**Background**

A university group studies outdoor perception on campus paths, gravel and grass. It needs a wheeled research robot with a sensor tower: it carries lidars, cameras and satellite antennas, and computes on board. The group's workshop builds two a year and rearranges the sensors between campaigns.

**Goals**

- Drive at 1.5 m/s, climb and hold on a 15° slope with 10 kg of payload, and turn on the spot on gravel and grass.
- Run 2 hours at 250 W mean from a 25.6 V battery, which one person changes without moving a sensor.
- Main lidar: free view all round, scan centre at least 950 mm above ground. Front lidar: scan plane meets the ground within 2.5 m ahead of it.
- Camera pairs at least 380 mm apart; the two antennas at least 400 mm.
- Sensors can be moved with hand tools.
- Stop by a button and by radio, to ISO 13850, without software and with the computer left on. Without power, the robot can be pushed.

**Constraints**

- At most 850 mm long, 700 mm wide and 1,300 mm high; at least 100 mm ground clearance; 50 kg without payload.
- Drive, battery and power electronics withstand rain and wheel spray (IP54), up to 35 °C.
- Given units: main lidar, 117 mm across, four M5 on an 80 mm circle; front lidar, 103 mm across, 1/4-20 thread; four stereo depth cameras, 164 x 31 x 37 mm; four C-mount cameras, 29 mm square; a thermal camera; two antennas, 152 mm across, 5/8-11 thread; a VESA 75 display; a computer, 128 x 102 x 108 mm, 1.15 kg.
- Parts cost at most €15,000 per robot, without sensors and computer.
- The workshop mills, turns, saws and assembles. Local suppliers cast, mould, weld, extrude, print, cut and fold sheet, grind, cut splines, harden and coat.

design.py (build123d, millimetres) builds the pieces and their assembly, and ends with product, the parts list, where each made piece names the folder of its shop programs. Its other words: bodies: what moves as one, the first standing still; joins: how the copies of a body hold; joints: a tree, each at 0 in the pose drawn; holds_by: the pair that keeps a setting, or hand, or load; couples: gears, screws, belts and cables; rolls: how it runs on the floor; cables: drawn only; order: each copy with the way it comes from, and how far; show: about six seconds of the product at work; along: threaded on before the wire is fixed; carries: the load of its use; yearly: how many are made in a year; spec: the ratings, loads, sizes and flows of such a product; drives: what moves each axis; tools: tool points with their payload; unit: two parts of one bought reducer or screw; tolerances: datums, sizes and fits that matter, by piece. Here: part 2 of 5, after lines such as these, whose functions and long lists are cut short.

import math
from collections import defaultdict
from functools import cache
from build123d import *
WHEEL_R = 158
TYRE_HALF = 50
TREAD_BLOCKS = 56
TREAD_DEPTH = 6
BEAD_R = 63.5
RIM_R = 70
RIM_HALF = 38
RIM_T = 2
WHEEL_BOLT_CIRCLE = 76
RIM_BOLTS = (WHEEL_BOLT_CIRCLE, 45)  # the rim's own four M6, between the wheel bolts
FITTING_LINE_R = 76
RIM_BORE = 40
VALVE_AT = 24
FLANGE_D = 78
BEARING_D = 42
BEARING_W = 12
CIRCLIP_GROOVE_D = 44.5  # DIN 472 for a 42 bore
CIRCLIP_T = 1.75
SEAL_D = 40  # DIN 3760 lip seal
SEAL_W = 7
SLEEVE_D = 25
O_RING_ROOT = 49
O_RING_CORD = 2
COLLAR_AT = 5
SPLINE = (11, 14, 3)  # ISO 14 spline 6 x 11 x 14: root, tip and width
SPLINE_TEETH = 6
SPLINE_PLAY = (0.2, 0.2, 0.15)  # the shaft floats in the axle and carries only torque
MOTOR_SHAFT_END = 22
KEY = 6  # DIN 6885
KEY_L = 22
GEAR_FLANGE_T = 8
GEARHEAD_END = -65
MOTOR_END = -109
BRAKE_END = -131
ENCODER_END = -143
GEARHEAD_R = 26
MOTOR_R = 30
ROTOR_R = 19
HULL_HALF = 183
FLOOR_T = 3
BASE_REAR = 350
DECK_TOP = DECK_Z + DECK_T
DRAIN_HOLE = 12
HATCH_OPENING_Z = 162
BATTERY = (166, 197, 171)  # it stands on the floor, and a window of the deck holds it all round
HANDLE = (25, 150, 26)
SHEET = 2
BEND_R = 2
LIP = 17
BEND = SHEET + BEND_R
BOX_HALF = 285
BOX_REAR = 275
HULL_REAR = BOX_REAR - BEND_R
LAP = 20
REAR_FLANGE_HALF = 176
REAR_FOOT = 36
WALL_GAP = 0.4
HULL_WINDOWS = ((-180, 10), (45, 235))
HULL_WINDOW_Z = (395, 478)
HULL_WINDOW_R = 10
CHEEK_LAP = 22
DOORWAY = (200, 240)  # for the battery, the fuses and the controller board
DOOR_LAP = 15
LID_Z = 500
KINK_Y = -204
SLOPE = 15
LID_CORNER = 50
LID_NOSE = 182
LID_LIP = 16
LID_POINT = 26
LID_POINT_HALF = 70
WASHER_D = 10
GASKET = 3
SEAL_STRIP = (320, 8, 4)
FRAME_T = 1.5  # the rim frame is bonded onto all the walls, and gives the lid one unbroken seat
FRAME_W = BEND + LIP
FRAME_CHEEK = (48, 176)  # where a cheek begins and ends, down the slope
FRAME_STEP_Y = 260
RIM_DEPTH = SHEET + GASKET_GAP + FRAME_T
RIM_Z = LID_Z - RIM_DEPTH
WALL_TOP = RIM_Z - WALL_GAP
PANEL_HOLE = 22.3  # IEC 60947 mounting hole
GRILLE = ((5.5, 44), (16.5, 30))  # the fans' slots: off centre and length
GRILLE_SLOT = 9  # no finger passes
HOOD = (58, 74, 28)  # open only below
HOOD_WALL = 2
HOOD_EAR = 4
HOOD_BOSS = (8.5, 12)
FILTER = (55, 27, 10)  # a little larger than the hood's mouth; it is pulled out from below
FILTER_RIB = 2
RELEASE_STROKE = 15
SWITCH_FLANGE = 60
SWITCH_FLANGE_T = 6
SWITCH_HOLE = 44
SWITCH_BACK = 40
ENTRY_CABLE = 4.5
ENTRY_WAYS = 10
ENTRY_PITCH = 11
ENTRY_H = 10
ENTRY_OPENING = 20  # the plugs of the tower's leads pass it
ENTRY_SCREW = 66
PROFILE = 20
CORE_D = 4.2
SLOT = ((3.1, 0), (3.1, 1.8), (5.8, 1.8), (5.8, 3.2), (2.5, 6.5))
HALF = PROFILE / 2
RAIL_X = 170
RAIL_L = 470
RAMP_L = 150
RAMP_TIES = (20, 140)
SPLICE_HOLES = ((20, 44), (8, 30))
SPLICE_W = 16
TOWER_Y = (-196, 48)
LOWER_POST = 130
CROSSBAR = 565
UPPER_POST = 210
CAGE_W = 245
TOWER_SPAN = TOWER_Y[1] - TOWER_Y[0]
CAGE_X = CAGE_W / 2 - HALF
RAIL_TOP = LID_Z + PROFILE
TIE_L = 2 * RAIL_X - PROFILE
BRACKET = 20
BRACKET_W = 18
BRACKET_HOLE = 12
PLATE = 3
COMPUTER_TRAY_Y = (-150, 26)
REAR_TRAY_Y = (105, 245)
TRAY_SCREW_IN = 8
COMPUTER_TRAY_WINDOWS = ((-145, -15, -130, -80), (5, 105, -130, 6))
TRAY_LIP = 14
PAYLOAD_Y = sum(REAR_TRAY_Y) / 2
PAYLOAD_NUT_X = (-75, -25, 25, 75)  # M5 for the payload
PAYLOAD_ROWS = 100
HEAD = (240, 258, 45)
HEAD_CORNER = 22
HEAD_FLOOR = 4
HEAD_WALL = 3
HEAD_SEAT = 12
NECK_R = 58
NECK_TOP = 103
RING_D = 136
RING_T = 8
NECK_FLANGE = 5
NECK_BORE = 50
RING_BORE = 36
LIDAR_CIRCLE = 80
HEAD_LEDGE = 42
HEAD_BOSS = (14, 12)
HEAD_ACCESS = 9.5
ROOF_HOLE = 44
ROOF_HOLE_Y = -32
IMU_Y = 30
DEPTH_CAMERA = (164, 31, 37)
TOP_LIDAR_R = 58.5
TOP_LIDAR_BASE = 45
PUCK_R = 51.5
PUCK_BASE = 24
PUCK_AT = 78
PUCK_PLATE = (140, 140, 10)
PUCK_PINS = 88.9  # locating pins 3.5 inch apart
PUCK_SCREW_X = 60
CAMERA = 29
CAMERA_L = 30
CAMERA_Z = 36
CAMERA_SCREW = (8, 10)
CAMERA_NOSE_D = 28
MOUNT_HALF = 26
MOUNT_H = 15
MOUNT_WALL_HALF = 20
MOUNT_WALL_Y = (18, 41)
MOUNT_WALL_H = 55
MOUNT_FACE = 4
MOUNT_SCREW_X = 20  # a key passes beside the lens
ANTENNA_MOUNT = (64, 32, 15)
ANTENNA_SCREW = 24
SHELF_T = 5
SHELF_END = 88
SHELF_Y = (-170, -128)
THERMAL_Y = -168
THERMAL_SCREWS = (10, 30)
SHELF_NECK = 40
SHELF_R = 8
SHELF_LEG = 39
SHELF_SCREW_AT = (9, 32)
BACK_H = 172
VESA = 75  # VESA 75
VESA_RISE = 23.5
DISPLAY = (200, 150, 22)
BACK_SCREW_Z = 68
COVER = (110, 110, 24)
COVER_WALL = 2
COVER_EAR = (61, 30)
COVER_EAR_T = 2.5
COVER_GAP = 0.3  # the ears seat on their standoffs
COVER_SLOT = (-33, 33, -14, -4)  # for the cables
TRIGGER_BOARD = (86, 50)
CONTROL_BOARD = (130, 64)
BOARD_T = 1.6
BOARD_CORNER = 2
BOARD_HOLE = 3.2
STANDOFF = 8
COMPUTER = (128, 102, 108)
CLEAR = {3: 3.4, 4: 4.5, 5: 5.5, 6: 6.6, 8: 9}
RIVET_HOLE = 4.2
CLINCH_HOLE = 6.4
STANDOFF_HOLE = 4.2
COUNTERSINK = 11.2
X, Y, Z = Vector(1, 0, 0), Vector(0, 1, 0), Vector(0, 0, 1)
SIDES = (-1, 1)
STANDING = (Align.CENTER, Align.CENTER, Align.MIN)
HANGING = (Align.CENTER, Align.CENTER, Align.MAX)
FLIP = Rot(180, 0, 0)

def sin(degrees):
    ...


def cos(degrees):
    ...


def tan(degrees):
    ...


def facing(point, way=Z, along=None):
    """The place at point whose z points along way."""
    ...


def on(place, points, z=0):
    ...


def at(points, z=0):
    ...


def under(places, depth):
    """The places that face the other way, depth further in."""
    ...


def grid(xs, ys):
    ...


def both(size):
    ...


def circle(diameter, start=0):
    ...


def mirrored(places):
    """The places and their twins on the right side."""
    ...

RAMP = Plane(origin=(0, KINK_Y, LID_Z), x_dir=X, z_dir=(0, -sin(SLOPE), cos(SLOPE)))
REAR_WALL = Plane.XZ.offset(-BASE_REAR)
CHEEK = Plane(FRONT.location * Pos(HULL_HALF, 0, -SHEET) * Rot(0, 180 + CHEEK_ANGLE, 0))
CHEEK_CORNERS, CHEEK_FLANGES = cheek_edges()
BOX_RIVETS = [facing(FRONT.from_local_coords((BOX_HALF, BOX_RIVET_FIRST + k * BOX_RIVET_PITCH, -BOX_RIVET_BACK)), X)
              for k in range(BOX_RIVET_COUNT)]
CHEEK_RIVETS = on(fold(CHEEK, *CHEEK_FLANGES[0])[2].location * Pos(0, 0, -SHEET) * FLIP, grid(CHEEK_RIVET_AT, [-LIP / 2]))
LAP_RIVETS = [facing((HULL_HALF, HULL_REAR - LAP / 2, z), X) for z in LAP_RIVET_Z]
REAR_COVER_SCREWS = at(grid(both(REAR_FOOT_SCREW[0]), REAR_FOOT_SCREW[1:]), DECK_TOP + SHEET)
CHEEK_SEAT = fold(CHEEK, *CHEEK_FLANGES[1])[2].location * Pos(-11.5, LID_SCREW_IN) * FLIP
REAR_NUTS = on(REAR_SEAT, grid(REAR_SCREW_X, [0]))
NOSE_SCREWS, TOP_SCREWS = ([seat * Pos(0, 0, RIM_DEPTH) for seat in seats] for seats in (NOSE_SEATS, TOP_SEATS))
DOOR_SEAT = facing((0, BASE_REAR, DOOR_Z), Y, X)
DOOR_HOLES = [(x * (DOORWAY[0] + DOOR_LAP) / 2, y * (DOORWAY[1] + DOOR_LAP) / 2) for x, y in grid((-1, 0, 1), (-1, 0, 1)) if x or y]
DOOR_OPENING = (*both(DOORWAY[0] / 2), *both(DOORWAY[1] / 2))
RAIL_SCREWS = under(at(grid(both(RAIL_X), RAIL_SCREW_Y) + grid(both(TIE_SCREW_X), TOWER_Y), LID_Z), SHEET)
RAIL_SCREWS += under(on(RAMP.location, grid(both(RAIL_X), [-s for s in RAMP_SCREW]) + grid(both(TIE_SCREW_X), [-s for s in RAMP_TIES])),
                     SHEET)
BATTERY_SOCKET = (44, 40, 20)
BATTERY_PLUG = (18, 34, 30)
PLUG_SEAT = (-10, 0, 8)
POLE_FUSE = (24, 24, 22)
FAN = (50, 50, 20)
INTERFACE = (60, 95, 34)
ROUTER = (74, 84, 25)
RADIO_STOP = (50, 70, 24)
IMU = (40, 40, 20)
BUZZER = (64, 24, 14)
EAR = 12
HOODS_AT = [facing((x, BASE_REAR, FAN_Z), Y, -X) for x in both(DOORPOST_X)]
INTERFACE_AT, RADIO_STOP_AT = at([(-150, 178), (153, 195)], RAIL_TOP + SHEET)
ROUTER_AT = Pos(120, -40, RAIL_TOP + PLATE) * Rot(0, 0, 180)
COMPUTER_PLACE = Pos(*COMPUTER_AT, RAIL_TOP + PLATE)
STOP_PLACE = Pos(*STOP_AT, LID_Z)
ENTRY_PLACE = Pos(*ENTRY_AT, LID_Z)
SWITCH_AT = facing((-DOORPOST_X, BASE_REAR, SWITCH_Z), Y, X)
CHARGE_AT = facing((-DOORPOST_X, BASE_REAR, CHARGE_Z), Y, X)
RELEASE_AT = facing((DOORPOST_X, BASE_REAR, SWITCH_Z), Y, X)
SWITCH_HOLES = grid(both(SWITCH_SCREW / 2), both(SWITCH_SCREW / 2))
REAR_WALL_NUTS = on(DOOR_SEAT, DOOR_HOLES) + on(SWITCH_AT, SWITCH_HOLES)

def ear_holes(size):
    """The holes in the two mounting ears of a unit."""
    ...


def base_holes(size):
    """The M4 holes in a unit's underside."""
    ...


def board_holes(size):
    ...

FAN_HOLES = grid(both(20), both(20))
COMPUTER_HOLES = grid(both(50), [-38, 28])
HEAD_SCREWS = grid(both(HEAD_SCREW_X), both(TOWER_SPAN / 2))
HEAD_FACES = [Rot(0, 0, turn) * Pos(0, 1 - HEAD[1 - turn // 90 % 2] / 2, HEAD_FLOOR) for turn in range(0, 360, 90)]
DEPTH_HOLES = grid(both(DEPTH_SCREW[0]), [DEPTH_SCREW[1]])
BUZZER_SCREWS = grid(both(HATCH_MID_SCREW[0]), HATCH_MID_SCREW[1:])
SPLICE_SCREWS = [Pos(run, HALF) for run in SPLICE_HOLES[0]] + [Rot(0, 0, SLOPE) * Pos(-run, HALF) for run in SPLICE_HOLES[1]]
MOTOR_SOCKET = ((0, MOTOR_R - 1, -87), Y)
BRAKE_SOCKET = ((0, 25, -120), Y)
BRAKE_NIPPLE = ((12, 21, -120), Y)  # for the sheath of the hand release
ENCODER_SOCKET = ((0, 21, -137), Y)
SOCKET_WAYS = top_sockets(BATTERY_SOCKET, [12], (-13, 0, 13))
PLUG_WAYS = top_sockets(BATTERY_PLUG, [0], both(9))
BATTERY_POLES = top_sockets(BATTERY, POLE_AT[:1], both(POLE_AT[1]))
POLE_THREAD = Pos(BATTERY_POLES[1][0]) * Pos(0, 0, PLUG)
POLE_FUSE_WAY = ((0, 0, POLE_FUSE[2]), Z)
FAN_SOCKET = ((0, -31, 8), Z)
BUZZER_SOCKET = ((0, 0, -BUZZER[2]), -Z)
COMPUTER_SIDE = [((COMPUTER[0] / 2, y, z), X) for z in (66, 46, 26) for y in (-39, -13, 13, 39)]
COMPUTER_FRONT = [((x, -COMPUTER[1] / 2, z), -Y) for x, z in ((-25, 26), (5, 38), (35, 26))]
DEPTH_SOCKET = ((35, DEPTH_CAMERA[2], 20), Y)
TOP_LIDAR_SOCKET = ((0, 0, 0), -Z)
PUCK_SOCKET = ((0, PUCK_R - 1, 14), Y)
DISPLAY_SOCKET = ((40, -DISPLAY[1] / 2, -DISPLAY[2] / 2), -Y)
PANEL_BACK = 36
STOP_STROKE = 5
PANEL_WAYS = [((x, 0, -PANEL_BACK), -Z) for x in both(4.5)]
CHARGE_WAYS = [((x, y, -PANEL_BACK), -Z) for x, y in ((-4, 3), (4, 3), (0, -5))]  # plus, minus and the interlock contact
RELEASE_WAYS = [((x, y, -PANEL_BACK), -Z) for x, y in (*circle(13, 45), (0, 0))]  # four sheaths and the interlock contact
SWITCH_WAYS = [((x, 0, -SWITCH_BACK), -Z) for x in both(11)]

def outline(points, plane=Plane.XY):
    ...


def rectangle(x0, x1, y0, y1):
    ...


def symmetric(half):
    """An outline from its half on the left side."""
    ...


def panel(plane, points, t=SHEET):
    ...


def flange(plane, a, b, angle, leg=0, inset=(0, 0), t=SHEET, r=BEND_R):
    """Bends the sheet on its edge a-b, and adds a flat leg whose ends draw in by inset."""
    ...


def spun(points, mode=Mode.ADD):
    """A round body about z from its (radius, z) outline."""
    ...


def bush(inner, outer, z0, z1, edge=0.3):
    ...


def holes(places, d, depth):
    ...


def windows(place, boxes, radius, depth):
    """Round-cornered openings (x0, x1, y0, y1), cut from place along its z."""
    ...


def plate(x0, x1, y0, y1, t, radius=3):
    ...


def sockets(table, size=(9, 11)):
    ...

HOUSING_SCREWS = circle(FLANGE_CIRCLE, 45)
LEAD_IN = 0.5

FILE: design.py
@cache
def make_left_cheek():
    with BuildPart() as part:
        panel(CHEEK, CHEEK_CORNERS)
        for edge, leg, inset in zip(CHEEK_FLANGES, (LIP, LIP, CHEEK_LAP), ((0, 23), (23, 0), (2, -7))):
            flange(CHEEK, *edge, leg, inset)
        holes(BOX_RIVETS + CHEEK_RIVETS, RIVET_HOLE, 2 * SHEET)
        holes([CHEEK_SEAT], CLINCH_HOLE, SHEET)
    return part.part


def make_right_cheek():
    return mirror(make_left_cheek(), Plane.YZ)


def make_rear_cover():
    half, low, high = HULL_HALF - SHEET - BEND, DECK_TOP + BEND, RIM_Z - BEND
    corners = rectangle(-half, half, low, high)
    with BuildPart() as part:
        panel(REAR_WALL, corners)
        flange(REAR_WALL, (-REAR_FLANGE_HALF, low), (REAR_FLANGE_HALF, low), 90, REAR_FOOT)
        flange(REAR_WALL, (REAR_FLANGE_HALF, high), (-REAR_FLANGE_HALF, high), 90, LIP)
        for edge, x in ((corners[1:3], half + BEND_R), ((corners[3], corners[0]), -half - BEND)):
            flange(REAR_WALL, *edge, 90)
            panel(Plane.YZ.offset(x), rectangle(HULL_REAR - LAP, BASE_REAR - BEND, DECK_TOP + WALL_GAP, WALL_TOP))
        holes(mirrored(LAP_RIVETS), RIVET_HOLE, 2 * SHEET)
        holes(REAR_COVER_SCREWS, CLEAR[5], SHEET)
        holes(REAR_NUTS + REAR_WALL_NUTS, CLINCH_HOLE, SHEET)
        holes([SWITCH_AT], SWITCH_HOLE, SHEET)
        holes([CHARGE_AT, RELEASE_AT], PANEL_HOLE, SHEET)
        for place in HOODS_AT:
            windows(place, [(x - GRILLE_SLOT / 2, x + GRILLE_SLOT / 2, *both(length / 2)) for off, length in GRILLE for x in both(off)], 4,
                    -SHEET)
        holes([hole for place in HOODS_AT for hole in on(place, FAN_HOLES)], CLEAR[4], SHEET)
        windows(DOOR_SEAT, [DOOR_OPENING], 10, -SHEET)
    return part.part


HOOD_MOUTH = HOOD[0] / 2 - HOOD[1]
HOOD_SCREWS = [(x, y) for x, y in FAN_HOLES if y > 0]
FILTER_SEAT = Pos(0, HOOD_MOUTH + FILTER_RIB, (HOOD[2] - HOOD_WALL) / 2) * Rot(-90, 0, 0)


def make_fan_hood():
    half, inner, depth = HOOD[0] / 2, HOOD[0] / 2 - HOOD_WALL, HOOD[2] - HOOD_WALL
    with BuildPart() as part:
        with BuildSketch() as sketch:
            Polygon(*rectangle(-half, half, HOOD_MOUTH, half), align=None)
            fillet(sketch.vertices().group_by(Axis.Y)[-1], 2 * HOOD_WALL)
        extrude(amount=HOOD[2])
        windows(Pos(), [(-inner, inner, HOOD_MOUTH - 2 * HOOD_WALL, inner)], HOOD_WALL, depth)
        with Locations(*grid(both(inner - FILTER_RIB / 2), [HOOD_MOUTH + FILTER_RIB / 2, HOOD_MOUTH + 1.5 * FILTER_RIB + FILTER[2]])):
            Box(FILTER_RIB, FILTER_RIB, depth, align=STANDING)
        with Locations(*HOOD_SCREWS):
            Cylinder(HOOD_BOSS[1] / 2, depth, align=STANDING)
        holes(at(HOOD_SCREWS, HOOD[2]), HOOD_BOSS[0], HOOD[2] - HOOD_EAR)
        holes(at(HOOD_SCREWS, HOOD_EAR), CLEAR[4], HOOD_EAR)
    return part.part


def make_filter_mat():
    with BuildPart() as part:
        plate(*both(FILTER[0] / 2), *both(FILTER[1] / 2), FILTER[2], 1)
    return part.part


DOOR_EDGES = (*both(DOORWAY[0] / 2 + DOOR_LAP), *both(DOORWAY[1] / 2 + DOOR_LAP))


def make_service_door():
    with BuildPart() as part:
        plate(*DOOR_EDGES, SHEET, DOOR_LAP / 2)
        holes(at(DOOR_HOLES, SHEET), CLEAR[5], SHEET)
    return part.part


ENTRY_SCREWS = on(ENTRY_PLACE, grid(both(ENTRY_SCREW), [0]))


def make_lid():
    flat, wide, narrow = Plane.XY.offset(LID_Z - SHEET), BOX_HALF + 1, HULL_HALF + 1
    kink, drop = BEND * tan(SLOPE / 2), BEND * tan((90 - SLOPE) / 2)
    ramp, nose = RAMP.offset(-SHEET), LID_NOSE - drop
    with BuildPart() as part:
        left = [(wide, KINK_Y + kink), (wide, BOX_REAR + 2), (narrow, BOX_REAR + 2), (narrow, BASE_REAR + 2)]
        panel(flat, symmetric(left))
        flange(flat, (-wide, KINK_Y + kink), (wide, KINK_Y + kink), -SLOPE)
        left = [(narrow, -nose), (wide, -LID_CORNER), (wide, -kink)]
        panel(ramp, symmetric(left))
        lip = flange(ramp, (-narrow, -nose), (narrow, -nose), SLOPE - 90)
        left = [(narrow, 0), (narrow - 4, LID_LIP - drop), (LID_POINT_HALF, LID_LIP - drop)]
        panel(lip, [*left, (0, LID_POINT - drop), *((-x, y) for x, y in reversed(left))])
        holes(NOSE_SCREWS + TOP_SCREWS + RAIL_SCREWS, CLEAR[5], SHEET)
        holes(ENTRY_SCREWS, CLINCH_HOLE, SHEET)
        holes([STOP_PLACE], PANEL_HOLE, SHEET)
        windows(ENTRY_PLACE, [(*both(ENTRY_WAYS * ENTRY_PITCH / 2 + 2), *both(ENTRY_OPENING / 2))], 3, -SHEET)
    return part.part


def rim_ring(depth, t, radius, hole):
    """A closed band on all the hull's walls, with a rib on each hull side. Its underside lies depth under the lid's top."""
    flat, ramp = Plane.XY.offset(LID_Z - depth), RAMP.offset(-depth)
    kink = (depth + radius) * tan(SLOPE / 2)
    edge, (heel, nose) = KINK_Y + kink, FRAME_CHEEK
    rib, side = (HULL_HALF - SHEET, HULL_HALF - SHEET + FRAME_W), (BOX_HALF - FRAME_W, BOX_HALF)
    lean = (nose - heel) / (BOX_HALF - HULL_HALF)
    cheek = lambda x: (x, FRAME_W * math.hypot(1, lean) - nose + lean * (x - HULL_HALF))
    with BuildPart() as part:
        panel(flat, symmetric([(HULL_HALF - FRAME_W, BASE_REAR - FRAME_W), (HULL_HALF - FRAME_W, FRAME_STEP_Y), (rib[0], FRAME_STEP_Y),
                               (rib[0], edge), (rib[1], edge), (rib[1], FRAME_STEP_Y), (side[0], FRAME_STEP_Y), (side[0], edge),
                               (side[1], edge), (side[1], BOX_REAR), (HULL_HALF, BOX_REAR), (HULL_HALF, BASE_REAR)]), t)
        for a, b in (rib, side):
            flange(flat, (a, edge), (b, edge), -SLOPE, t=t, r=radius)
            flange(flat, (-b, edge), (-a, edge), -SLOPE, t=t, r=radius)
        panel(ramp, symmetric([(rib[0], FRAME_W - nose), (rib[0], -kink), (rib[1], -kink), cheek(rib[1]), cheek(side[0]), (side[0], -kink),
                               (side[1], -kink), (side[1], -heel), (HULL_HALF, -nose)]), t)
        holes(NOSE_SCREWS + TOP_SCREWS, hole, depth)
    return part.part


def make_rim_frame():
    return rim_ring(RIM_DEPTH, FRAME_T, BEND_R, CLEAR[5])


def make_lid_gasket():
    return rim_ring(RIM_DEPTH - FRAME_T, GASKET, BEND_R + FRAME_T, WASHER_D)


def make_door_gasket():
    with BuildPart() as part:
        plate(*DOOR_EDGES, GASKET, DOOR_LAP / 2)
        windows(Pos(), [DOOR_OPENING], 10, GASKET)
        holes(at(DOOR_HOLES, GASKET), WASHER_D, GASKET)
    return part.part


def make_seal_strip():
    with BuildPart() as part:
        Box(*SEAL_STRIP, align=STANDING)
    return part.part


# ---------------------------------------------------------------- rails and tower

def profile_outline():
    """The slotted section, corner by corner."""
    side = [(HALF, HALF - 1), (HALF - 1, HALF),
            *((u, HALF - depth) for u, depth in SLOT), *((-u, HALF - depth) for u, depth in reversed(SLOT))]
    return [(x * cos(turn) - y * sin(turn), x * sin(turn) + y * cos(turn)) for turn in range(0, 360, 90) for x, y in side]


def profile(length, mitre=0):
    """A length of profile along z from 0; a mitre tips the cut at z = 0 about y."""
    with BuildPart() as part:
        with BuildSketch(Plane.XY.offset(-HALF * bool(mitre))):
            Polygon(*profile_outline(), align=None)
            Circle(CORE_D / 2, mode=Mode.SUBTRACT)
        extrude(amount=length + HALF * bool(mitre))
        if mitre:
            split(bisect_by=Plane(origin=(0, 0, 0), z_dir=(-sin(mitre), 0, cos(mitre))))
    return part.part


MITRE_GAIN = HALF * tan(SLOPE / 2)
BARS = {"Deck rail": (RAIL_L + MITRE_GAIN, -SLOPE / 2), "Ramp rail": (RAMP_L + MITRE_GAIN, -SLOPE / 2), "Deck tie": (TIE_L, 0),
        "Lower post": (LOWER_POST, 0),
        "Crossbar": (CROSSBAR, 0), "Side bar": (TOWER_SPAN - PROFILE, 0), "Upper post": (UPPER_POST, 0),
        "Top cross rail": (CAGE_W - PROFILE, 0), "Top side rail": (TOWER_SPAN, 0)}


def make_deck_rail():
    return profile(*BARS["Deck rail"])


def make_ramp_rail():
    return profile(*BARS["Ramp rail"])


def make_deck_tie():
    return profile(*BARS["Deck tie"])


def make_lower_post():
    return profile(*BARS["Lower post"])


def make_crossbar():
    return profile(*BARS["Crossbar"])


def make_side_bar():
    return profile(*BARS["Side bar"])


def make_upper_post():
    return profile(*BARS["Upper post"])


def make_top_cross_rail():
    return profile(*BARS["Top cross rail"])


def make_top_side_rail():
    return profile(*BARS["Top side rail"])


def make_splice_plate():
    low, high = HALF - SPLICE_W / 2, HALF + SPLICE_W / 2
    back, down = SPLICE_HOLES[0][1] + HALF, SPLICE_HOLES[1][1] + HALF
    toe = [(-down * cos(SLOPE) - h * sin(SLOPE), h * cos(SLOPE) - down * sin(SLOPE)) for h in (high, low)]
    with BuildPart() as part:
        with BuildSketch() as sketch:
            Polygon((-low * tan(SLOPE / 2), low), (back, low), (back, high), (-high * tan(SLOPE / 2), high), *toe, align=None)
            fillet(sketch.vertices(), 3)
        extrude(amount=PLATE)
        holes([hole * Pos(0, 0, PLATE) for hole in SPLICE_SCREWS], CLEAR[5], PLATE)
    return part.part


def tray_screws(span):
    return grid(both(RAIL_X), (span[0] + TRAY_SCREW_IN, span[1] - TRAY_SCREW_IN))


COMPUTER_TRAY_SCREWS = on(COMPUTER_PLACE, COMPUTER_HOLES) + on(ROUTER_AT, base_holes(ROUTER))
REAR_TRAY_SCREWS = on(INTERFACE_AT, base_holes(INTERFACE)) + on(RADIO_STOP_AT, base_holes(RADIO_STOP))
PAYLOAD_NUTS = on(Pos(0, PAYLOAD_Y), grid(PAYLOAD_NUT_X, both(PAYLOAD_ROWS / 2)), SHEET)


def make_computer_tray():
    with BuildPart() as part:
        plate(*both(RAIL_X + HALF), *COMPUTER_TRAY_Y, PLATE)
        windows(Pos(), COMPUTER_TRAY_WINDOWS, 8, PLATE)
        holes(at(tray_screws(COMPUTER_TRAY_Y), PLATE), CLEAR[5], PLATE)
        holes([Pos(0, 0, -RAIL_TOP) * screw for screw in COMPUTER_TRAY_SCREWS], CLEAR[4], PLATE)
    return part.part


def make_rear_tray():
    """Between the rails both its long edges are folded down."""
    between_rails = rectangle(*both(RAIL_X - HALF - 2), *REAR_TRAY_Y)
    with BuildPart() as part:
        plate(*both(RAIL_X + HALF), *REAR_TRAY_Y, SHEET)
        for edge in (between_rails[:2], between_rails[2:]):
            flange(Plane.XY, *edge, -90, TRAY_LIP)
        holes(at(tray_screws(REAR_TRAY_Y), SHEET), CLEAR[5], SHEET)
        holes([Pos(0, 0, -RAIL_TOP) * screw for screw in REAR_TRAY_SCREWS], CLEAR[4], SHEET)
        holes(PAYLOAD_NUTS, CLINCH_HOLE, SHEET)
    return part.part


SHELF_ROOT = TOWER_Y[0] + HALF
SHELF_BEND = SHELF_R + SHELF_T
SHELF_HOLES = [facing((-CAGE_X, SHELF_ROOT + SHELF_T, -SHELF_R - down), Y) for down in SHELF_SCREW_AT]
THERMAL_HOLES = grid([0], THERMAL_SCREWS)


def make_camera_shelf():
    left, edge = -CAGE_X - HALF, SHELF_ROOT + SHELF_BEND
    neck = left + SHELF_NECK
    with BuildPart() as part:
        with BuildSketch() as sketch:
            Polygon((left, edge), (neck, edge), (neck, SHELF_Y[0]), (SHELF_END, SHELF_Y[0]), (SHELF_END, SHELF_Y[1]), (left, SHELF_Y[1]),
                    align=None)
            fillet(sketch.vertices().filter_by(lambda vertex: vertex.Y > edge + 1), 2)
        extrude(amount=SHELF_T)
        flange(Plane.XY, (left, edge), (neck, edge), -90, SHELF_LEG, (0, SHELF_NECK - PROFILE), SHELF_T, SHELF_R)
        holes(on(Pos(0, THERMAL_Y), THERMAL_HOLES, SHELF_T) + SHELF_HOLES, CLEAR[5], SHELF_T)
    return part.part


BACK_SCREWS = grid(both(CAGE_X), both(BACK_SCREW_Z))
VESA_HOLES = grid(both(VESA / 2), [VESA_RISE + y for y in both(VESA / 2)])
COVER_SCREWS = grid(*map(both, COVER_EAR))
BACK_STANDOFFS = board_holes(TRIGGER_BOARD) + COVER_SCREWS
COVER_SEAT = STANDOFF - PLATE - COVER_GAP


def make_display_plate():
    with BuildPart() as part:
        plate(*both(CAGE_W / 2), *both(BACK_H / 2), PLATE)
        holes(at(BACK_SCREWS, PLATE), CLEAR[5], PLATE)
        holes(at(VESA_HOLES, PLATE), CLEAR[4], PLATE)
        holes(at(BACK_STANDOFFS, PLATE), STANDOFF_HOLE, PLATE)
    return part.part


def make_board_cover():
    with BuildPart() as part:
        plate(*both(COVER[0] / 2), *both(COVER[1] / 2), COVER[2], 5)
        chamfer(part.edges().group_by(Axis.Z)[-1], 1)
        with BuildSketch():
            with Locations(*grid([0], both(COVER_EAR[1]))):
                SlotOverall(2 * COVER_EAR[0] + 10, 10)
        extrude(amount=COVER_SEAT + COVER_EAR_T)
        windows(Pos(), [(*both(COVER[0] / 2 - COVER_WALL), *both(COVER[1] / 2 - COVER_WALL))], 3, COVER[2] - COVER_WALL)
        holes(at(COVER_SCREWS, COVER_SEAT), STANDOFF_HOLE + 0.6, COVER_SEAT)
        holes(at(COVER_SCREWS, COVER_SEAT + COVER_EAR_T), CLEAR[3], COVER_EAR_T)
        windows(facing((0, -COVER[1] / 2, 0), Y, X), [COVER_SLOT], 2, COVER_WALL)
    return part.part


def head_outline(inset=0):
    with BuildSketch() as sketch:
        Rectangle(HEAD[0] - 2 * inset, HEAD[1] - 2 * inset)
        chamfer(sketch.vertices(), HEAD_CORNER - inset * (2 - math.sqrt(2)))
    return sketch.sketch


DEPTH_SCREWS = [hole for face in HEAD_FACES for hole in on(face, DEPTH_HOLES, -HEAD_FLOOR)]
IMU_SCREWS = on(Pos(0, IMU_Y), base_holes(IMU))


def make_roof_plate():
    with BuildPart() as part:
        extrude(head_outline(), -PLATE)
        holes(at(HEAD_SCREWS), CLEAR[5], PLATE)
        holes(DEPTH_SCREWS + IMU_SCREWS, CLEAR[4], PLATE)
        holes([Pos(0, ROOF_HOLE_Y)], ROOF_HOLE, PLATE)
    return part.part


def make_head():
    cut_x, cut_y = (HEAD[0] - HEAD_CORNER) / 2, (HEAD[1] - HEAD_CORNER) / 2
    reach, width, roof = math.hypot(cut_x, cut_y) - 1, HEAD_CORNER * math.sqrt(2) - 2, HEAD[2] - HEAD_WALL
    ribs = [Plane(origin=(0, 0, 0), x_dir=(x, y, 0), z_dir=(y, -x, 0)) for x, y in grid(both(cut_x), both(cut_y))]
    with BuildPart() as part:
        extrude(head_outline(), HEAD[2])
        fillet(part.edges().filter_by(Axis.Z), 4)
        chamfer(part.edges().group_by(Axis.Z)[-1], 1)
        Cylinder(NECK_R, NECK_TOP, align=STANDING)
        for rib in ribs:
            extrude(outline([(0, roof), (reach - 2, roof), (reach - 2, HEAD[2]), (RING_D / 2 - 3, NECK_TOP), (0, NECK_TOP)], rib),
                    width / 2, both=True)
        extrude(Pos(0, 0, HEAD_FLOOR) * head_outline(HEAD_WALL), roof - HEAD_FLOOR, mode=Mode.SUBTRACT)
        Cylinder(NECK_R - HEAD_WALL, NECK_TOP - NECK_FLANGE, align=STANDING, mode=Mode.SUBTRACT)
        for rib in ribs:
            hollow = [(NECK_R + 2, roof), (reach - 6, roof), (NECK_R + 2, NECK_TOP - 4)]
            extrude(outline(hollow, rib), width / 2 - HEAD_WALL, both=True, mode=Mode.SUBTRACT)
        windows(Pos(), [(*both(HEAD[0] / 2 - HEAD_LEDGE), *both(HEAD[1] / 2 - HEAD_LEDGE))], 10, HEAD_FLOOR)
        with Locations(*at(HEAD_SCREWS, HEAD_FLOOR)):
            Box(*HEAD_BOSS, roof - HEAD_FLOOR, align=STANDING)
        for face in HEAD_FACES:
            windows(face * Pos(0, -2) * Rot(90, 0, 0), [(*both(DEPTH_CAMERA[0] / 2 + 1), 0, DEPTH_CAMERA[1] + 1)], 2, -6)
        holes(at(HEAD_SCREWS, NECK_TOP), HEAD_ACCESS, NECK_TOP - HEAD_SEAT)
        holes(at(HEAD_SCREWS, HEAD_SEAT), CLEAR[5], HEAD_SEAT)
        holes(under(DEPTH_SCREWS, 0), CLEAR[4], HEAD_FLOOR)
        holes([Pos(0, 0, NECK_TOP)], NECK_BORE, NECK_FLANGE)
        holes(at(circle(LIDAR_CIRCLE), NECK_TOP), CLEAR[5], NECK_FLANGE)
    return part.part


RING_SPIGOT_R = NECK_BORE / 2 - 0.3
RING_SPIGOT = 3

RING_HOLES = at(circle(LIDAR_CIRCLE), RING_T)


def make_lidar_adapter():
    bore, rim = RING_BORE / 2, RING_D / 2
    with BuildPart() as part:
        spun([(bore + LEAD_IN, -RING_SPIGOT), (RING_SPIGOT_R - LEAD_IN, -RING_SPIGOT), (RING_SPIGOT_R, LEAD_IN - RING_SPIGOT),
              (RING_SPIGOT_R, 0), (rim - LEAD_IN, 0),
              (rim, LEAD_IN), (rim, RING_T - 2), (rim - 2, RING_T), (bore + LEAD_IN, RING_T), (bore, RING_T - LEAD_IN),
              (bore, LEAD_IN - RING_SPIGOT)])
        holes(RING_HOLES, CLEAR[5], RING_T)
    return part.part


PUCK_PLATE_SCREWS = grid(both(PUCK_SCREW_X), [PUCK_AT - s for s in RAMP_TIES])


def make_lidar_plate():
    middle = PUCK_AT - sum(RAMP_TIES) / 2
    with BuildPart() as part:
        plate(*both(PUCK_PLATE[0] / 2), middle - PUCK_PLATE[1] / 2, middle + PUCK_PLATE[1] / 2, PUCK_PLATE[2], 2)
        with Locations(*at(grid(both(PUCK_PINS / 2), [0]), PUCK_PLATE[2])):
            Cone(1.9, 1.7, 3, align=STANDING)
        holes([Pos(0, 0, PUCK_PLATE[2])], 6.8, PUCK_PLATE[2])  # 1/4-20 UNC
        holes(at(PUCK_PLATE_SCREWS, PUCK_PLATE[2]), 11, PUCK_PLATE[2] - PLATE)
        holes(at(PUCK_PLATE_SCREWS, PLATE), CLEAR[5], PLATE)
    return part.part


CAMERA_FACE_Y = MOUNT_WALL_Y[0] + MOUNT_FACE
MOUNT_CAMERA_SCREWS = at(grid(both(CAMERA_SCREW[0]), [CAMERA_FACE_Y + CAMERA_SCREW[1]]), MOUNT_WALL_H)
MOUNT_SCREWS = at(grid(both(MOUNT_SCREW_X), [0]), MOUNT_H)


def make_camera_mount():
    """Each camera has its own, and slides along the crossbar alone."""
    pocket = CAMERA / 2 + 0.3
    with BuildPart() as part:
        plate(*both(MOUNT_HALF), -HALF, MOUNT_WALL_Y[1], MOUNT_H)
        with BuildSketch(Plane.XZ.offset(-MOUNT_WALL_Y[0])) as wall:
            Polygon(*rectangle(*both(MOUNT_WALL_HALF), MOUNT_H, MOUNT_WALL_H), align=None)
            fillet(wall.vertices().group_by(Axis.Y)[-1], 4)
        extrude(amount=MOUNT_WALL_Y[0] - MOUNT_WALL_Y[1])
        windows(Plane.XZ.offset(-CAMERA_FACE_Y).location,
                [(*both(pocket), CAMERA_Z - pocket, CAMERA_Z + CAMERA / 2)], 1, -CAMERA_L)
        holes([facing((0, MOUNT_WALL_Y[0], CAMERA_Z), -Y)], CAMERA_NOSE_D + 0.4, MOUNT_FACE)
        holes(MOUNT_CAMERA_SCREWS, CLEAR[3], 6)
        holes(MOUNT_SCREWS, CLEAR[5], MOUNT_H)
    return part.part


ANTENNA_BOLT_HEAD = (23.8, 10)  # 5/8-11 UNC hexagon bolt


def make_antenna_mount():
    with BuildPart() as part:
        plate(*both(ANTENNA_MOUNT[0] / 2), *both(ANTENNA_MOUNT[1] / 2), ANTENNA_MOUNT[2])
        with BuildSketch():
            RegularPolygon(ANTENNA_BOLT_HEAD[0] / 2 + 0.2, 6, major_radius=False)
        extrude(amount=ANTENNA_BOLT_HEAD[1] + 0.5, mode=Mode.SUBTRACT)
        holes([Pos(0, 0, ANTENNA_MOUNT[2])], 16.5, ANTENNA_MOUNT[2])
        holes(at(grid(both(ANTENNA_SCREW), [0]), ANTENNA_MOUNT[2]), CLEAR[5], ANTENNA_MOUNT[2])
    return part.part


def board(size):
    with BuildPart() as part:
        plate(*both(size[0] / 2), *both(size[1] / 2), BOARD_T, BOARD_CORNER)
        holes(at(board_holes(size), BOARD_T), BOARD_HOLE, BOARD_T)
    return part.part


def make_controller_board():
    return board(CONTROL_BOARD)


def make_trigger_board():
    return board(TRIGGER_BOARD)


# ---------------------------------------------------------------- bought: fasteners

def shank(d, length, top=0):
    tip = min(0.12 * d, 0.6)
    return [(d / 2, top), (d / 2, tip - length), (d / 2 - tip, -length), (0, -length)]


def hex_socket(across, top, depth):
    with BuildSketch(Plane.XY.offset(top)) as socket:
        RegularPolygon(across / 2, 6, major_radius=False)
    extrude(socket.sketch, -depth, mode=Mode.SUBTRACT)


def make_button_screw(d, length):
    """ISO 7380"""
    r, k, key = {3: (2.85, 1.65, 2), 4: (3.8, 2.2, 2.5), 5: (4.75, 2.75, 3), 6: (5.25, 3.3, 4)}[d]
    with BuildPart() as part:
        with BuildSketch(Plane.XZ):
            with BuildLine():
                Polyline((r, 0.15 * k), (r, 0), *shank(d, length), (0, k), (0.65 * key, k))
                ThreePointArc((0.65 * key, k), (0.3 * key + 0.6 * r, 0.66 * k), (r, 0.15 * k))
            make_face()
        revolve(axis=Axis.Z)
        hex_socket(key, k, 0.55 * k)
    return part.part


def make_cap_screw(d, length):
    """ISO 4762"""
    r, key = {4: (3.5, 3), 5: (4.25, 4), 6.35: (4.75, 4.8), 8: (6.5, 6)}[d]
    with BuildPart() as part:
        spun([(0, d), (0.9 * r, d), (r, 0.9 * d), (r, 0), *shank(d, length)])
        hex_socket(key, d, 0.55 * d)
    return part.part


def make_countersunk_screw(length):
    """ISO 10642, M5"""
    with BuildPart() as part:
        spun([(0, 0), (COUNTERSINK / 2, 0), *shank(5, length, 2.5 - COUNTERSINK / 2)])
        hex_socket(3, 0, 2.2)
    return part.part


def make_thumb_screw():
    """DIN 464, M5 x 12"""
    with BuildPart() as part:
        spun([(0, 11.5), (9.5, 11.5), (10, 11), (10, 8), (9.5, 7.5), (5, 7.5), (5, 0), *shank(5, 12)])
    return part.part


def make_hex_bolt(d, length, across, head):
    with BuildPart() as part:
        with BuildSketch():
            RegularPolygon(across / 2, 6, major_radius=False)
        extrude(amount=head)
        spun([(0, 0), (across, 0), (across, 0.1), (across / 2, head), (0, head)], Mode.INTERSECT)
        spun([(0, 0), *shank(d, length)])
    return part.part


def make_lock_nut():
    """ISO 7040, M6"""
    with BuildPart() as part:
        with BuildSketch():
            RegularPolygon(5, 6, major_radius=False)
        extrude(amount=5.2)
        spun([(0, 5.2), (4.7, 5.2), (4, 7), (0, 7)])
        holes([Pos(0, 0, 7)], 6, 7)
    return part.part


def make_rivet():
    grip = 2 * SHEET
    with BuildPart() as part:
        with BuildSketch(Plane.XZ):
            with BuildLine():
                Polyline((3.5, 0), (2, 0), (2, -grip), (3.5, -grip))
                ThreePointArc((3.5, -grip), (2.1, -grip - 1.75), (0, -grip - 2.4))
                Line((0, -grip - 2.4), (0, 2.4))
                ThreePointArc((0, 2.4), (2.1, 1.75), (3.5, 0))
            make_face()
        revolve(axis=Axis.Z)
    return part.part


def make_clinch_nut():
    with BuildPart() as part:
        spun([(2.5, -0.9), (CLINCH_HOLE / 2, -0.9), (CLINCH_HOLE / 2, 0), (4.35, 0), (4.35, 2), (2.5, 2)])
    return part.part


def make_ring(inner, outer, length):
    with BuildPart() as part:
        spun(rectangle(inner / 2, outer / 2, 0, length))
    return part.part


def make_hex_standoff():
    with BuildPart() as part:
        with BuildSketch():
            RegularPolygon(2.75, 6, major_radius=False)
        extrude(amount=STANDOFF)
        spun([(0, 0), *shank(3, 6)])
        holes([Pos(0, 0, STANDOFF)], 3, 6)
    return part.part


SLOT_NUT_DEPTH = 5.5


def make_slot_nut():
    half = [(2.9, -0.5), (2.9, -SLOT[1][1]), (5.3, -SLOT[1][1]), (5.3, -3.3), (3.1, -SLOT_NUT_DEPTH)]
    with BuildPart() as part:
        extrude(outline([*half, *((-y, z) for y, z in reversed(half))], Plane.YZ), 5, both=True)
        holes([Pos()], 5, SLOT_NUT_DEPTH)
    return part.part


BRACKET_SCREWS = [Pos(BRACKET_HOLE, 0, PLATE), Pos(PLATE, 0, BRACKET_HOLE) * Rot(0, 90, 0)]


def make_bracket():
    with BuildPart() as part:
        extrude(outline([(0, 0), (BRACKET, 0), (BRACKET, PLATE + 1), (PLATE + 1, BRACKET), (0, BRACKET)], Plane.XZ), BRACKET_W / 2,
                both=True)
        extrude(outline(rectangle(PLATE, BRACKET, PLATE, BRACKET), Plane.XZ), BRACKET_W / 2 - 2, both=True, mode=Mode.SUBTRACT)
        holes(BRACKET_SCREWS, CLEAR[5], PLATE)
    return part.part


def make_end_cap():
    with BuildPart() as part:
        plate(-HALF, HALF, -HALF, HALF, PLATE, 1.5)
        chamfer(part.edges().group_by(Axis.Z)[-1], 0.6)
        spun([(0, 0), *shank(CORE_D + 0.08, 6)])  # the pin has crush ribs that stand 0.2 proud
    return part.part


def make_panel_nut():
    with BuildPart() as part:
        with BuildSketch():
            RegularPolygon(14, 6, major_radius=False)
            Circle(11, mode=Mode.SUBTRACT)
        extrude(amount=5)
    return part.part


# ---------------------------------------------------------------- bought: drive

def make_bearing_ring(inner, outer):
    with BuildPart() as part:
        spun(bush(inner, outer, 0, BEARING_W, 0.6))
    return part.part


def make_circlip():
    with BuildPart() as part:
        with BuildSketch():
            Circle(CIRCLIP_GROOVE_D / 2)
            with Locations((0.8, 0)):
                Circle(CIRCLIP_GROOVE_D / 2 - 3.3, mode=Mode.SUBTRACT)
            with Locations(*grid([18.5], both(7))):
                Circle(2.4)
                Circle(1.2, mode=Mode.SUBTRACT)
            with Locations((20, 0)):
                Rectangle(10, 9, mode=Mode.SUBTRACT)
        extrude(amount=-CIRCLIP_T)
    return part.part


def make_lip_seal():
    # Drawn as fitted: its rubber rim is 0.3 over the bore and its lip 1 under the sleeve
    lip, rim = SLEEVE_D / 2, SEAL_D / 2
    with BuildPart() as part:
        spun([(rim, 0), (rim, SEAL_W), (lip + 0.6, SEAL_W), (lip + 0.6, 4), (lip, 2.5), (lip, 2), (lip + 1, 1), (lip + 2.5, 1),
              (lip + 2.5, SEAL_W - 2), (rim - 2, SEAL_W - 2), (rim - 2, 0)])
    return part.part


def make_o_ring():
    with BuildPart() as part:
        Torus((O_RING_ROOT + O_RING_CORD) / 2, O_RING_CORD / 2)
    return part.part


def make_key():
    with BuildPart() as part:
        with BuildSketch():
            SlotOverall(KEY_L, KEY)
        extrude(amount=KEY)
    return part.part


def make_gearhead():
    neck = SPLINE[1] / 2 + 0.6
    with BuildPart() as part:
        spun([(neck, 3), (BEARING_D / 2 - 0.5, 3), (BEARING_D / 2 - 0.02, 2.5), (BEARING_D / 2 - 0.02, 0), (FLANGE_D / 2, 0),
              (FLANGE_D / 2, -GEAR_FLANGE_T), (GEARHEAD_R, -GEAR_FLANGE_T),
              (GEARHEAD_R, GEARHEAD_END), (4.1, GEARHEAD_END), (4.1, GEARHEAD_END + 6), (20, GEARHEAD_END + 6), (20, -16), (neck, -16)])
        holes(at(HOUSING_SCREWS), 6, GEAR_FLANGE_T)
    return part.part


def make_gearhead_output():
    root, tip, width = (size - play for size, play in zip(SPLINE, SPLINE_PLAY))
    neck, shoulder = SPLINE[1] / 2 + 0.5, COLLAR_AT - 1
    with BuildPart() as part:
        spun([(0, MOTOR_SHAFT_END), (tip / 2 - 1, MOTOR_SHAFT_END), (tip / 2, MOTOR_SHAFT_END - 1), (tip / 2, shoulder), (neck, shoulder),
              (neck, -16.2), (19.5, -16.2), (19.5, GEARHEAD_END + 6.2), (4.5, GEARHEAD_END + 6.2), (4.5, GEARHEAD_END + 19),
              (0, GEARHEAD_END + 19)])
        with BuildSketch(Plane.XY.offset(shoulder)):
            Circle(neck)
            Circle(root / 2, mode=Mode.SUBTRACT)
            with PolarLocations(0, SPLINE_TEETH):
                Rectangle(tip, width, align=(Align.MIN, Align.CENTER), mode=Mode.SUBTRACT)
        extrude(amount=MOTOR_SHAFT_END - shoulder, mode=Mode.SUBTRACT)
    return part.part


def make_motor_stator():
    with BuildPart() as part:
        spun([(4.1, GEARHEAD_END), (MOTOR_R - 1, GEARHEAD_END), (MOTOR_R, GEARHEAD_END - 1), (MOTOR_R, MOTOR_END + 1),
              (MOTOR_R - 1, MOTOR_END), (4.1, MOTOR_END),
              (4.1, MOTOR_END + 6), (ROTOR_R + 0.5, MOTOR_END + 6), (ROTOR_R + 0.5, GEARHEAD_END - 6), (4.1, GEARHEAD_END - 6)])
        sockets([MOTOR_SOCKET], (14, 14))
    return part.part


def make_motor_rotor():
    disc = (MOTOR_END + BRAKE_END) / 2
    with BuildPart() as part:
        spun([(0, GEARHEAD_END + 18), (4, GEARHEAD_END + 18), (4, GEARHEAD_END - 6.2), (ROTOR_R, GEARHEAD_END - 6.2),
              (ROTOR_R, MOTOR_END + 6.2), (4, MOTOR_END + 6.2),
              (4, disc + 1.5), (19, disc + 1.5), (19, disc - 1.5), (4, disc - 1.5), (4, ENCODER_END + 3), (0, ENCODER_END + 3)])
    return part.part


def make_brake():
    disc = (MOTOR_END + BRAKE_END) / 2
    with BuildPart() as part:
        spun([(4.5, MOTOR_END), (26, MOTOR_END), (26, BRAKE_END), (4.5, BRAKE_END), (4.5, disc - 1.7), (20, disc - 1.7), (20, disc + 1.7),
              (4.5, disc + 1.7)])
        sockets([BRAKE_SOCKET])
        sockets([BRAKE_NIPPLE], (6, 6))  # the release lever is inside
    return part.part


def make_encoder():
    with BuildPart() as part:
        spun([(4.5, BRAKE_END), (22, BRAKE_END), (22, ENCODER_END), (0, ENCODER_END), (0, ENCODER_END + 2), (4.5, ENCODER_END + 2)])
        sockets([ENCODER_SOCKET])
    return part.part


def tyre_section(inset):
    """The carcass's section, inset from its outside."""
    crown, bead, wall = WHEEL_R - TREAD_DEPTH - inset, RIM_HALF - inset, TYRE_HALF - inset
    with BuildSketch(Plane.XZ) as section:
        with BuildLine():
            Polyline((RIM_R, -bead), (BEAD_R, -bead), (BEAD_R, bead), (RIM_R, bead))
            for side in SIDES:
                ThreePointArc((RIM_R, side * bead), (100, side * (wall - 0.5)), (116, side * wall))
            Polyline((116, -wall), (crown - 8, -bead - 2), (crown, -19), (crown, 19), (crown - 8, bead + 2), (116, wall))
        make_face()
    return section.sketch


def make_tyre():
    stagger = Rot(0, 0, 180 / TREAD_BLOCKS)
    with BuildPart() as chevron:
        extrude(outline([(-5.5, 1.2), (-9.5, 9.3), (-5.5, 17.4), (9.5, 17.4), (5.5, 9.3), (9.5, 1.2)], Plane.YZ.offset(WHEEL_R - 8)), 7.9,
                dir=X)
    with BuildPart() as lug:
        extrude(outline([(WHEEL_R - 0.8, 20), (WHEEL_R - 5, 38), (WHEEL_R - 12, 44), (120, TYRE_HALF), (120, 47), (WHEEL_R - 16, 38),
                         (WHEEL_R - 9, 20)], Plane.XZ), 10, both=True)
        extrude(outline([(-7.5, 20), (-5, 27), (-4, 52), (4, 52), (9.5, 27), (7, 20)], Plane.YZ.offset(110)), 60, dir=X,
                mode=Mode.INTERSECT)
    with BuildPart() as part:
        revolve(tyre_section(0), Axis.Z)
        revolve(tyre_section(5), Axis.Z, mode=Mode.SUBTRACT)
        for side in SIDES:
            spun([(r, side * z) for r, z in ((112, TYRE_HALF - 2), (115, TYRE_HALF - 2), (115, TYRE_HALF + 1), (112, TYRE_HALF + 1))])
            with Locations((0, 0, side * (RIM_HALF + 3))):
                Torus(FITTING_LINE_R, 1.2)
        with PolarLocations(0, TREAD_BLOCKS):
            add([chevron.part, stagger * FLIP * chevron.part, stagger * lug.part, FLIP * lug.part])
    return part.part


VALVE_HOLE = facing((BEAD_R * cos(45), BEAD_R * sin(45), VALVE_AT), (1, 1, 0))


def make_inner_tube():
    with BuildPart() as part:
        revolve(tyre_section(5), Axis.Z)
        revolve(offset(tyre_section(5), -1.5), Axis.Z, mode=Mode.SUBTRACT)
        with Locations(VALVE_HOLE * Pos(0, 0, 1)):
            Cylinder(3.5, 14, align=HANGING)
        with Locations(Pos((VALVE_HOLE * Pos(0, 0, -9)).position)):
            Cylinder(3, 14, align=STANDING)
    return part.part


def make_rim_half(valve):
    seat, well = BEAD_R - RIM_T, 52
    with BuildPart() as part:
        with BuildSketch(Plane.XZ) as section:
            Polygon((RIM_BORE / 2, 0), (well + 1, 0), (BEAD_R, 16), (BEAD_R, RIM_HALF), (RIM_R - 1, RIM_HALF), (RIM_R + 0.5, RIM_HALF + 5),
                    (RIM_R - 1.5, RIM_HALF + 5),
                    (RIM_R - 2.5, RIM_HALF + RIM_T), (seat, RIM_HALF + RIM_T), (seat, 16.5), (well, RIM_T), (RIM_BORE / 2, RIM_T),
                    align=None)
            fillet([v for v in section.vertices() if abs(v.X - seat) < 0.01], 3)
        revolve(axis=Axis.Z)
        holes(at(circle(WHEEL_BOLT_CIRCLE), RIM_T), CLEAR[8], RIM_T)
        holes(at(circle(*RIM_BOLTS), RIM_T), CLEAR[6], RIM_T)
        if valve:
            holes([VALVE_HOLE * Pos(0, 0, 1)], 8, 5)
    return part.part


# ---------------------------------------------------------------- bought: electrics

def case(size, ways, ears=False, ribs=0):
    """A closed unit that stands on z = 0, held by two ears or by M4 holes from below."""
    with BuildPart() as part:
        plate(*both(size[0] / 2), *both(size[1] / 2), size[2], 2)
        if ribs:
            with Locations(*at(grid(both(size[0] / 2), [(k - (ribs - 1) / 2) * 7 for k in range(ribs)]), 8)):
                Box(6, 3.5, size[2], align=STANDING, mode=Mode.SUBTRACT)
        if ears:
            plate(*both(size[0] / 2 + EAR), *both(size[1] / 2), PLATE, 2)
            holes(at(ear_holes(size), PLATE), CLEAR[4], PLATE)
        else:
            holes(under(at(base_holes(size)), 0), 4, 8)
        sockets(ways)
    return part.part


def make_battery():
    width, span, height = HANDLE
    handle = [(span / 2 - 16, height - 2), (span / 2 - 6, 0), (span / 2, 0), (span / 2 - 12, height)]
    with BuildPart() as part:
        plate(*both(BATTERY[0] / 2), *both(BATTERY[1] / 2), BATTERY[2], 8)
        chamfer(part.edges().group_by(Axis.Z)[-1] + part.edges().group_by(Axis.Z)[0], 3)
        extrude(outline(symmetric(handle), Plane.YZ.shift_origin((0, 0, BATTERY[2]))), width / 2, both=True)
        sockets(BATTERY_POLES, (18, 18))
        holes([POLE_THREAD], 8, 12)
    return part.part


def make_battery_socket():
    with BuildPart() as part:
        add(case(BATTERY_SOCKET, SOCKET_WAYS, True))
        windows(Pos(PLUG_SEAT), [(*both(BATTERY_PLUG[0] / 2), *both(BATTERY_PLUG[1] / 2))], 2, BATTERY_SOCKET[2])
    return part.part


def make_battery_plug():
    with BuildPart() as part:
        plate(*both(BATTERY_PLUG[0] / 2), *both(BATTERY_PLUG[1] / 2), BATTERY_PLUG[2], 2)
        sockets(PLUG_WAYS)
    return part.part


def make_drain_valve():
    """It snaps into the floor; its lips let water out and none in."""
    seat = DRAIN_HOLE / 2
    with BuildPart() as part:
        spun([(3, 1), (seat + 1, 1), (seat + 1, 0), (seat, 0), (seat, -FLOOR_T), (seat + 3, -FLOOR_T), (seat + 2, -FLOOR_T - 1.5),
              (0, -FLOOR_T - 3), (0, -FLOOR_T - 2), (3, -FLOOR_T)])
    return part.part


def make_pole_fuse():
    # Fuse, holder, bolt and cover are one body
    with BuildPart() as part:
        plate(*both(POLE_FUSE[0] / 2), *both(POLE_FUSE[1] / 2), POLE_FUSE[2], 2)
        spun([(0, 0), *shank(8, 10)])
        sockets([POLE_FUSE_WAY], (16, 16))
    return part.part


def make_fan():
    with BuildPart() as part:
        plate(*both(FAN[0] / 2), *both(FAN[1] / 2), FAN[2])
        holes([Pos(0, 0, FAN[2])], FAN[0] - 4, FAN[2])
        with Locations((0, 0, 4)):
            Cylinder(10, FAN[2] - 5, align=STANDING)
            Box(FAN[0] - 2, 3, 2, align=STANDING)
        with Locations((0, 0, 13)), PolarLocations(15, 7):
            Box(13, 11, 1, rotation=(40, 0, 0))
        with Locations((0, FAN_SOCKET[0][1], 0)):
            Box(14, 14, FAN_SOCKET[0][2], align=STANDING)
        sockets([FAN_SOCKET])
        holes(under(at(FAN_HOLES), 0), 4, 8)
    return part.part


BUZZER_HOLES = [(x, z - HATCH_OPENING_Z) for x, z in BUZZER_SCREWS]


def make_buzzer():
    with BuildPart() as part:
        plate(*both(BUZZER[0] / 2), *both(BUZZER[1] / 2), -BUZZER[2])
        holes(at(BUZZER_HOLES), 3, 7)
        sockets([BUZZER_SOCKET])
    return part.part


def panel_barrel(ways, size):
    """The M22 x 1.5 barrel and the terminals of a unit that sits in a panel."""
    spun([(0, 0), (11, 0), (11, -12), (10, -12), (10, -PANEL_BACK), (0, -PANEL_BACK)])
    sockets(ways, (size, size))


def make_main_switch_body():
    with BuildPart() as part:
        plate(*both(SWITCH_FLANGE / 2), *both(SWITCH_FLANGE / 2), SWITCH_FLANGE_T, 6)
        Cylinder(SWITCH_HOLE / 2 - 0.5, SWITCH_BACK, align=HANGING)
        holes([Pos(0, 0, SWITCH_FLANGE_T)], 12.2, SWITCH_FLANGE_T)
        holes([Pos()], 18.2, 6.2)
        holes(at(SWITCH_HOLES, SWITCH_FLANGE_T), CLEAR[5], SWITCH_FLANGE_T)
        sockets(SWITCH_WAYS, (14, 14))
    return part.part


def make_main_switch_knob():
    seat = SWITCH_FLANGE_T + 0.2
    with BuildPart() as part:
        spun([(0, -6), (9, -6), (9, -0.2), (6, -0.2), (6, seat), (24, seat), (24, seat + 3), (22, seat + 5), (0, seat + 5)])
        with BuildSketch(Plane.XY.offset(seat)):
            SlotOverall(44, 10)
        extrude(amount=16)
    return part.part


def make_charge_socket():
    with BuildPart() as part:
        spun([(0, 0), (15, 0), (15, 3), (12, 3), (12, 14), (11, 15), (0, 15)])
        panel_barrel(CHARGE_WAYS, 5)
    return part.part


def make_brake_release_body():
    with BuildPart() as part:
        spun([(0, 0), (15, 0), (15, 3), (9, 6), (0, 6)])
        panel_barrel(RELEASE_WAYS, 4)
        holes([Pos(0, 0, 6)], 8.2, 6)
        holes([Pos()], 14.2, RELEASE_STROKE + 4)
    return part.part


def make_brake_release_knob():
    low = -RELEASE_STROKE - 4
    with BuildPart() as part:
        spun([(0, low), (7, low), (7, low + 4), (4, low + 4), (4, 14), (18, 17), (18, 24), (0, 24)])
        fillet(part.edges().group_by(Axis.Z)[-1], 3)
    return part.part


def make_stop_button_body():
    with BuildPart() as part:
        spun([(0, 0), (24, 0), (24, 1.5), (15, 1.5), (15, 12), (0, 12)])
        panel_barrel(PANEL_WAYS, 7)
        holes([Pos(0, 0, 12)], 18.2, 6 + STOP_STROKE)
    return part.part


def make_stop_button_head():
    with BuildPart() as part:
        spun([(0, 6), (9, 6), (9, 19), (20, 21), (20, 30), (0, 30)])
        fillet(part.edges().group_by(Axis.Z)[-1], 6)
    return part.part


ENTRY_HOLES = [((k - (ENTRY_WAYS - 1) / 2) * ENTRY_PITCH, 0) for k in range(ENTRY_WAYS)]


def make_cable_entry():
    # A plastic frame that squeezes rubber grommets onto the cables and the lid, drawn as one body
    with BuildPart() as part:
        plate(*both(ENTRY_SCREW + 8), *both(ENTRY_OPENING / 2 + 5), ENTRY_H, 5)
        holes(at(ENTRY_HOLES, ENTRY_H), ENTRY_CABLE, ENTRY_H)
        holes(at(grid(both(ENTRY_SCREW), [0]), ENTRY_H), CLEAR[5], ENTRY_H)
    return part.part


def make_grommet():
    seat = ROOF_HOLE / 2
    with BuildPart() as part:
        spun([(seat - 2, 2), (seat + 3, 2), (seat + 3, 0), (seat, 0), (seat, -PLATE), (seat + 1, -PLATE), (seat, -PLATE - 2),
              (seat - 2, -PLATE - 2)])
    return part.part


def make_edge_trim():
    # A strip that is pushed on round the window, drawn as a closed ring
    half_y, half_z = (HULL_WINDOWS[0][1] - HULL_WINDOWS[0][0]) / 2, (HULL_WINDOW_Z[1] - HULL_WINDOW_Z[0]) / 2
    with BuildPart() as part:
        for reach, z, t in ((0, 0, SHEET), (2, SHEET, 1), (2, -1, 1)):
            with BuildSketch(Plane.XY.offset(z)) as layer:
                RectangleRounded(2 * (half_y + reach), 2 * (half_z + reach), HULL_WINDOW_R + reach)
                RectangleRounded(2 * (half_y - 1.5), 2 * (half_z - 1.5), HULL_WINDOW_R - 1.5, mode=Mode.SUBTRACT)
            extrude(layer.sketch, t)
    return part.part


def make_computer():
    half_x, half_y, top = COMPUTER[0] / 2, COMPUTER[1] / 2, COMPUTER[2]
    with BuildPart() as part:
        plate(*both(half_x - 5), *both(half_y - 5), 12)
        with Locations((0, 0, 12)):
            Box(*COMPUTER[:2], top - 12, align=STANDING)
        chamfer(part.edges().filter_by(Axis.Z).filter_by(lambda edge: edge.length > 20), 2)
        with Locations(*at(grid([6 * k for k in range(-9, 10)], both(half_y)), 69)):
            Box(3, 12, 20, mode=Mode.SUBTRACT)
        windows(facing((-half_x, 0, 44), X, Y), [(-40, 24, -13, 13)], 2, 0.8)
        holes([facing((-50, -half_y, 38), -Y)], 9, 1.5)
        sockets(COMPUTER_SIDE + COMPUTER_FRONT)
        holes(under(at(COMPUTER_HOLES), 0), 4, 8)
    return part.part


def make_display():
    with BuildPart() as part:
        plate(*both(DISPLAY[0] / 2), *both(DISPLAY[1] / 2), -DISPLAY[2], 6)
        windows(Pos(0, 0, -DISPLAY[2]), [(*both(DISPLAY[0] / 2 - 12), *both(DISPLAY[1] / 2 - 12))], 1, 1)
        holes(at(VESA_HOLES), 4, 8)
        sockets([DISPLAY_SOCKET])
    return part.part


# ---------------------------------------------------------------- bought: sensors

def lidar_window(radius, z0, z1):
    with BuildPart() as part:
        spun(rectangle(radius - 2.5, radius, z0, z1))
    return part.part


def lidar_cap(radius, z0, z1):
    with BuildPart() as part:
        spun(rectangle(0, radius, z0, z1))
        fillet(part.edges().group_by(Axis.Z)[-1], 2.5)
    return part.part


def lidar_rotor(radius, z0, z1):
    """The turret with its two lenses, on a spindle that runs in the base."""
    with BuildPart() as part:
        spun([(0, z0 - 10), (7.95, z0 - 10), (7.95, z0 + 0.2), (radius - 5, z0 + 0.2), (radius - 5, z1 - 0.2), (0, z1 - 0.2)])
        holes([facing((x, -radius, (z0 + z1) / 2), -Y) for x in both(16)], 26, 18)
    return part.part


def make_top_lidar_base():
    with BuildPart() as part:
        spun([(0, 0), (TOP_LIDAR_R - 1, 0), (TOP_LIDAR_R, 1), (TOP_LIDAR_R, TOP_LIDAR_BASE), (8, TOP_LIDAR_BASE),
              (8, TOP_LIDAR_BASE - 10.2), (0, TOP_LIDAR_BASE - 10.2)])
        holes(under(at(circle(LIDAR_CIRCLE)), 0), 5, 10)
        sockets([TOP_LIDAR_SOCKET], (12, 12))
    return part.part


def make_puck_base():
    with BuildPart() as part:
        spun([(0, 0), (PUCK_R - 3, 0), (PUCK_R - 3, 3), (PUCK_R, 4), (PUCK_R, PUCK_BASE), (8, PUCK_BASE), (8, PUCK_BASE - 10.2),
              (0, PUCK_BASE - 10.2)])
        for start in (152, -20):
            with Locations((0, 0, 11)), PolarLocations(PUCK_R, 6, start, 60):
                Box(4, 4.5, 14, mode=Mode.SUBTRACT)
        holes([FLIP], 6.35, 8)
        holes(under(at(grid(both(PUCK_PINS / 2), [0])), 0), 4.1, 4)
        sockets([PUCK_SOCKET])
    return part.part


def make_depth_camera():
    width, height, depth = DEPTH_CAMERA
    face = Plane.XZ.location * Pos(0, height / 2)
    with BuildPart() as part:
        with BuildSketch(face):
            RectangleRounded(width, height, 5)
        extrude(amount=-depth)
        with BuildSketch(face):
            SlotOverall(width - 8, height - 5)
        extrude(amount=-1.5, mode=Mode.SUBTRACT)
        holes(under(at(DEPTH_HOLES), 0), 4, 8)
        sockets([DEPTH_SOCKET])
    return part.part


def make_depth_camera_glass():
    face = Plane.XZ.location * Pos(0, DEPTH_CAMERA[1] / 2)
    with BuildPart() as part:
        with BuildSketch(face):
            SlotOverall(DEPTH_CAMERA[0] - 8, DEPTH_CAMERA[1] - 5)
        extrude(amount=-1.5)
        holes(on(face, grid(both(60), [0])), 18, 0.6)
        holes(on(face, grid(both(22), [0])), 10, 0.6)
    return part.part
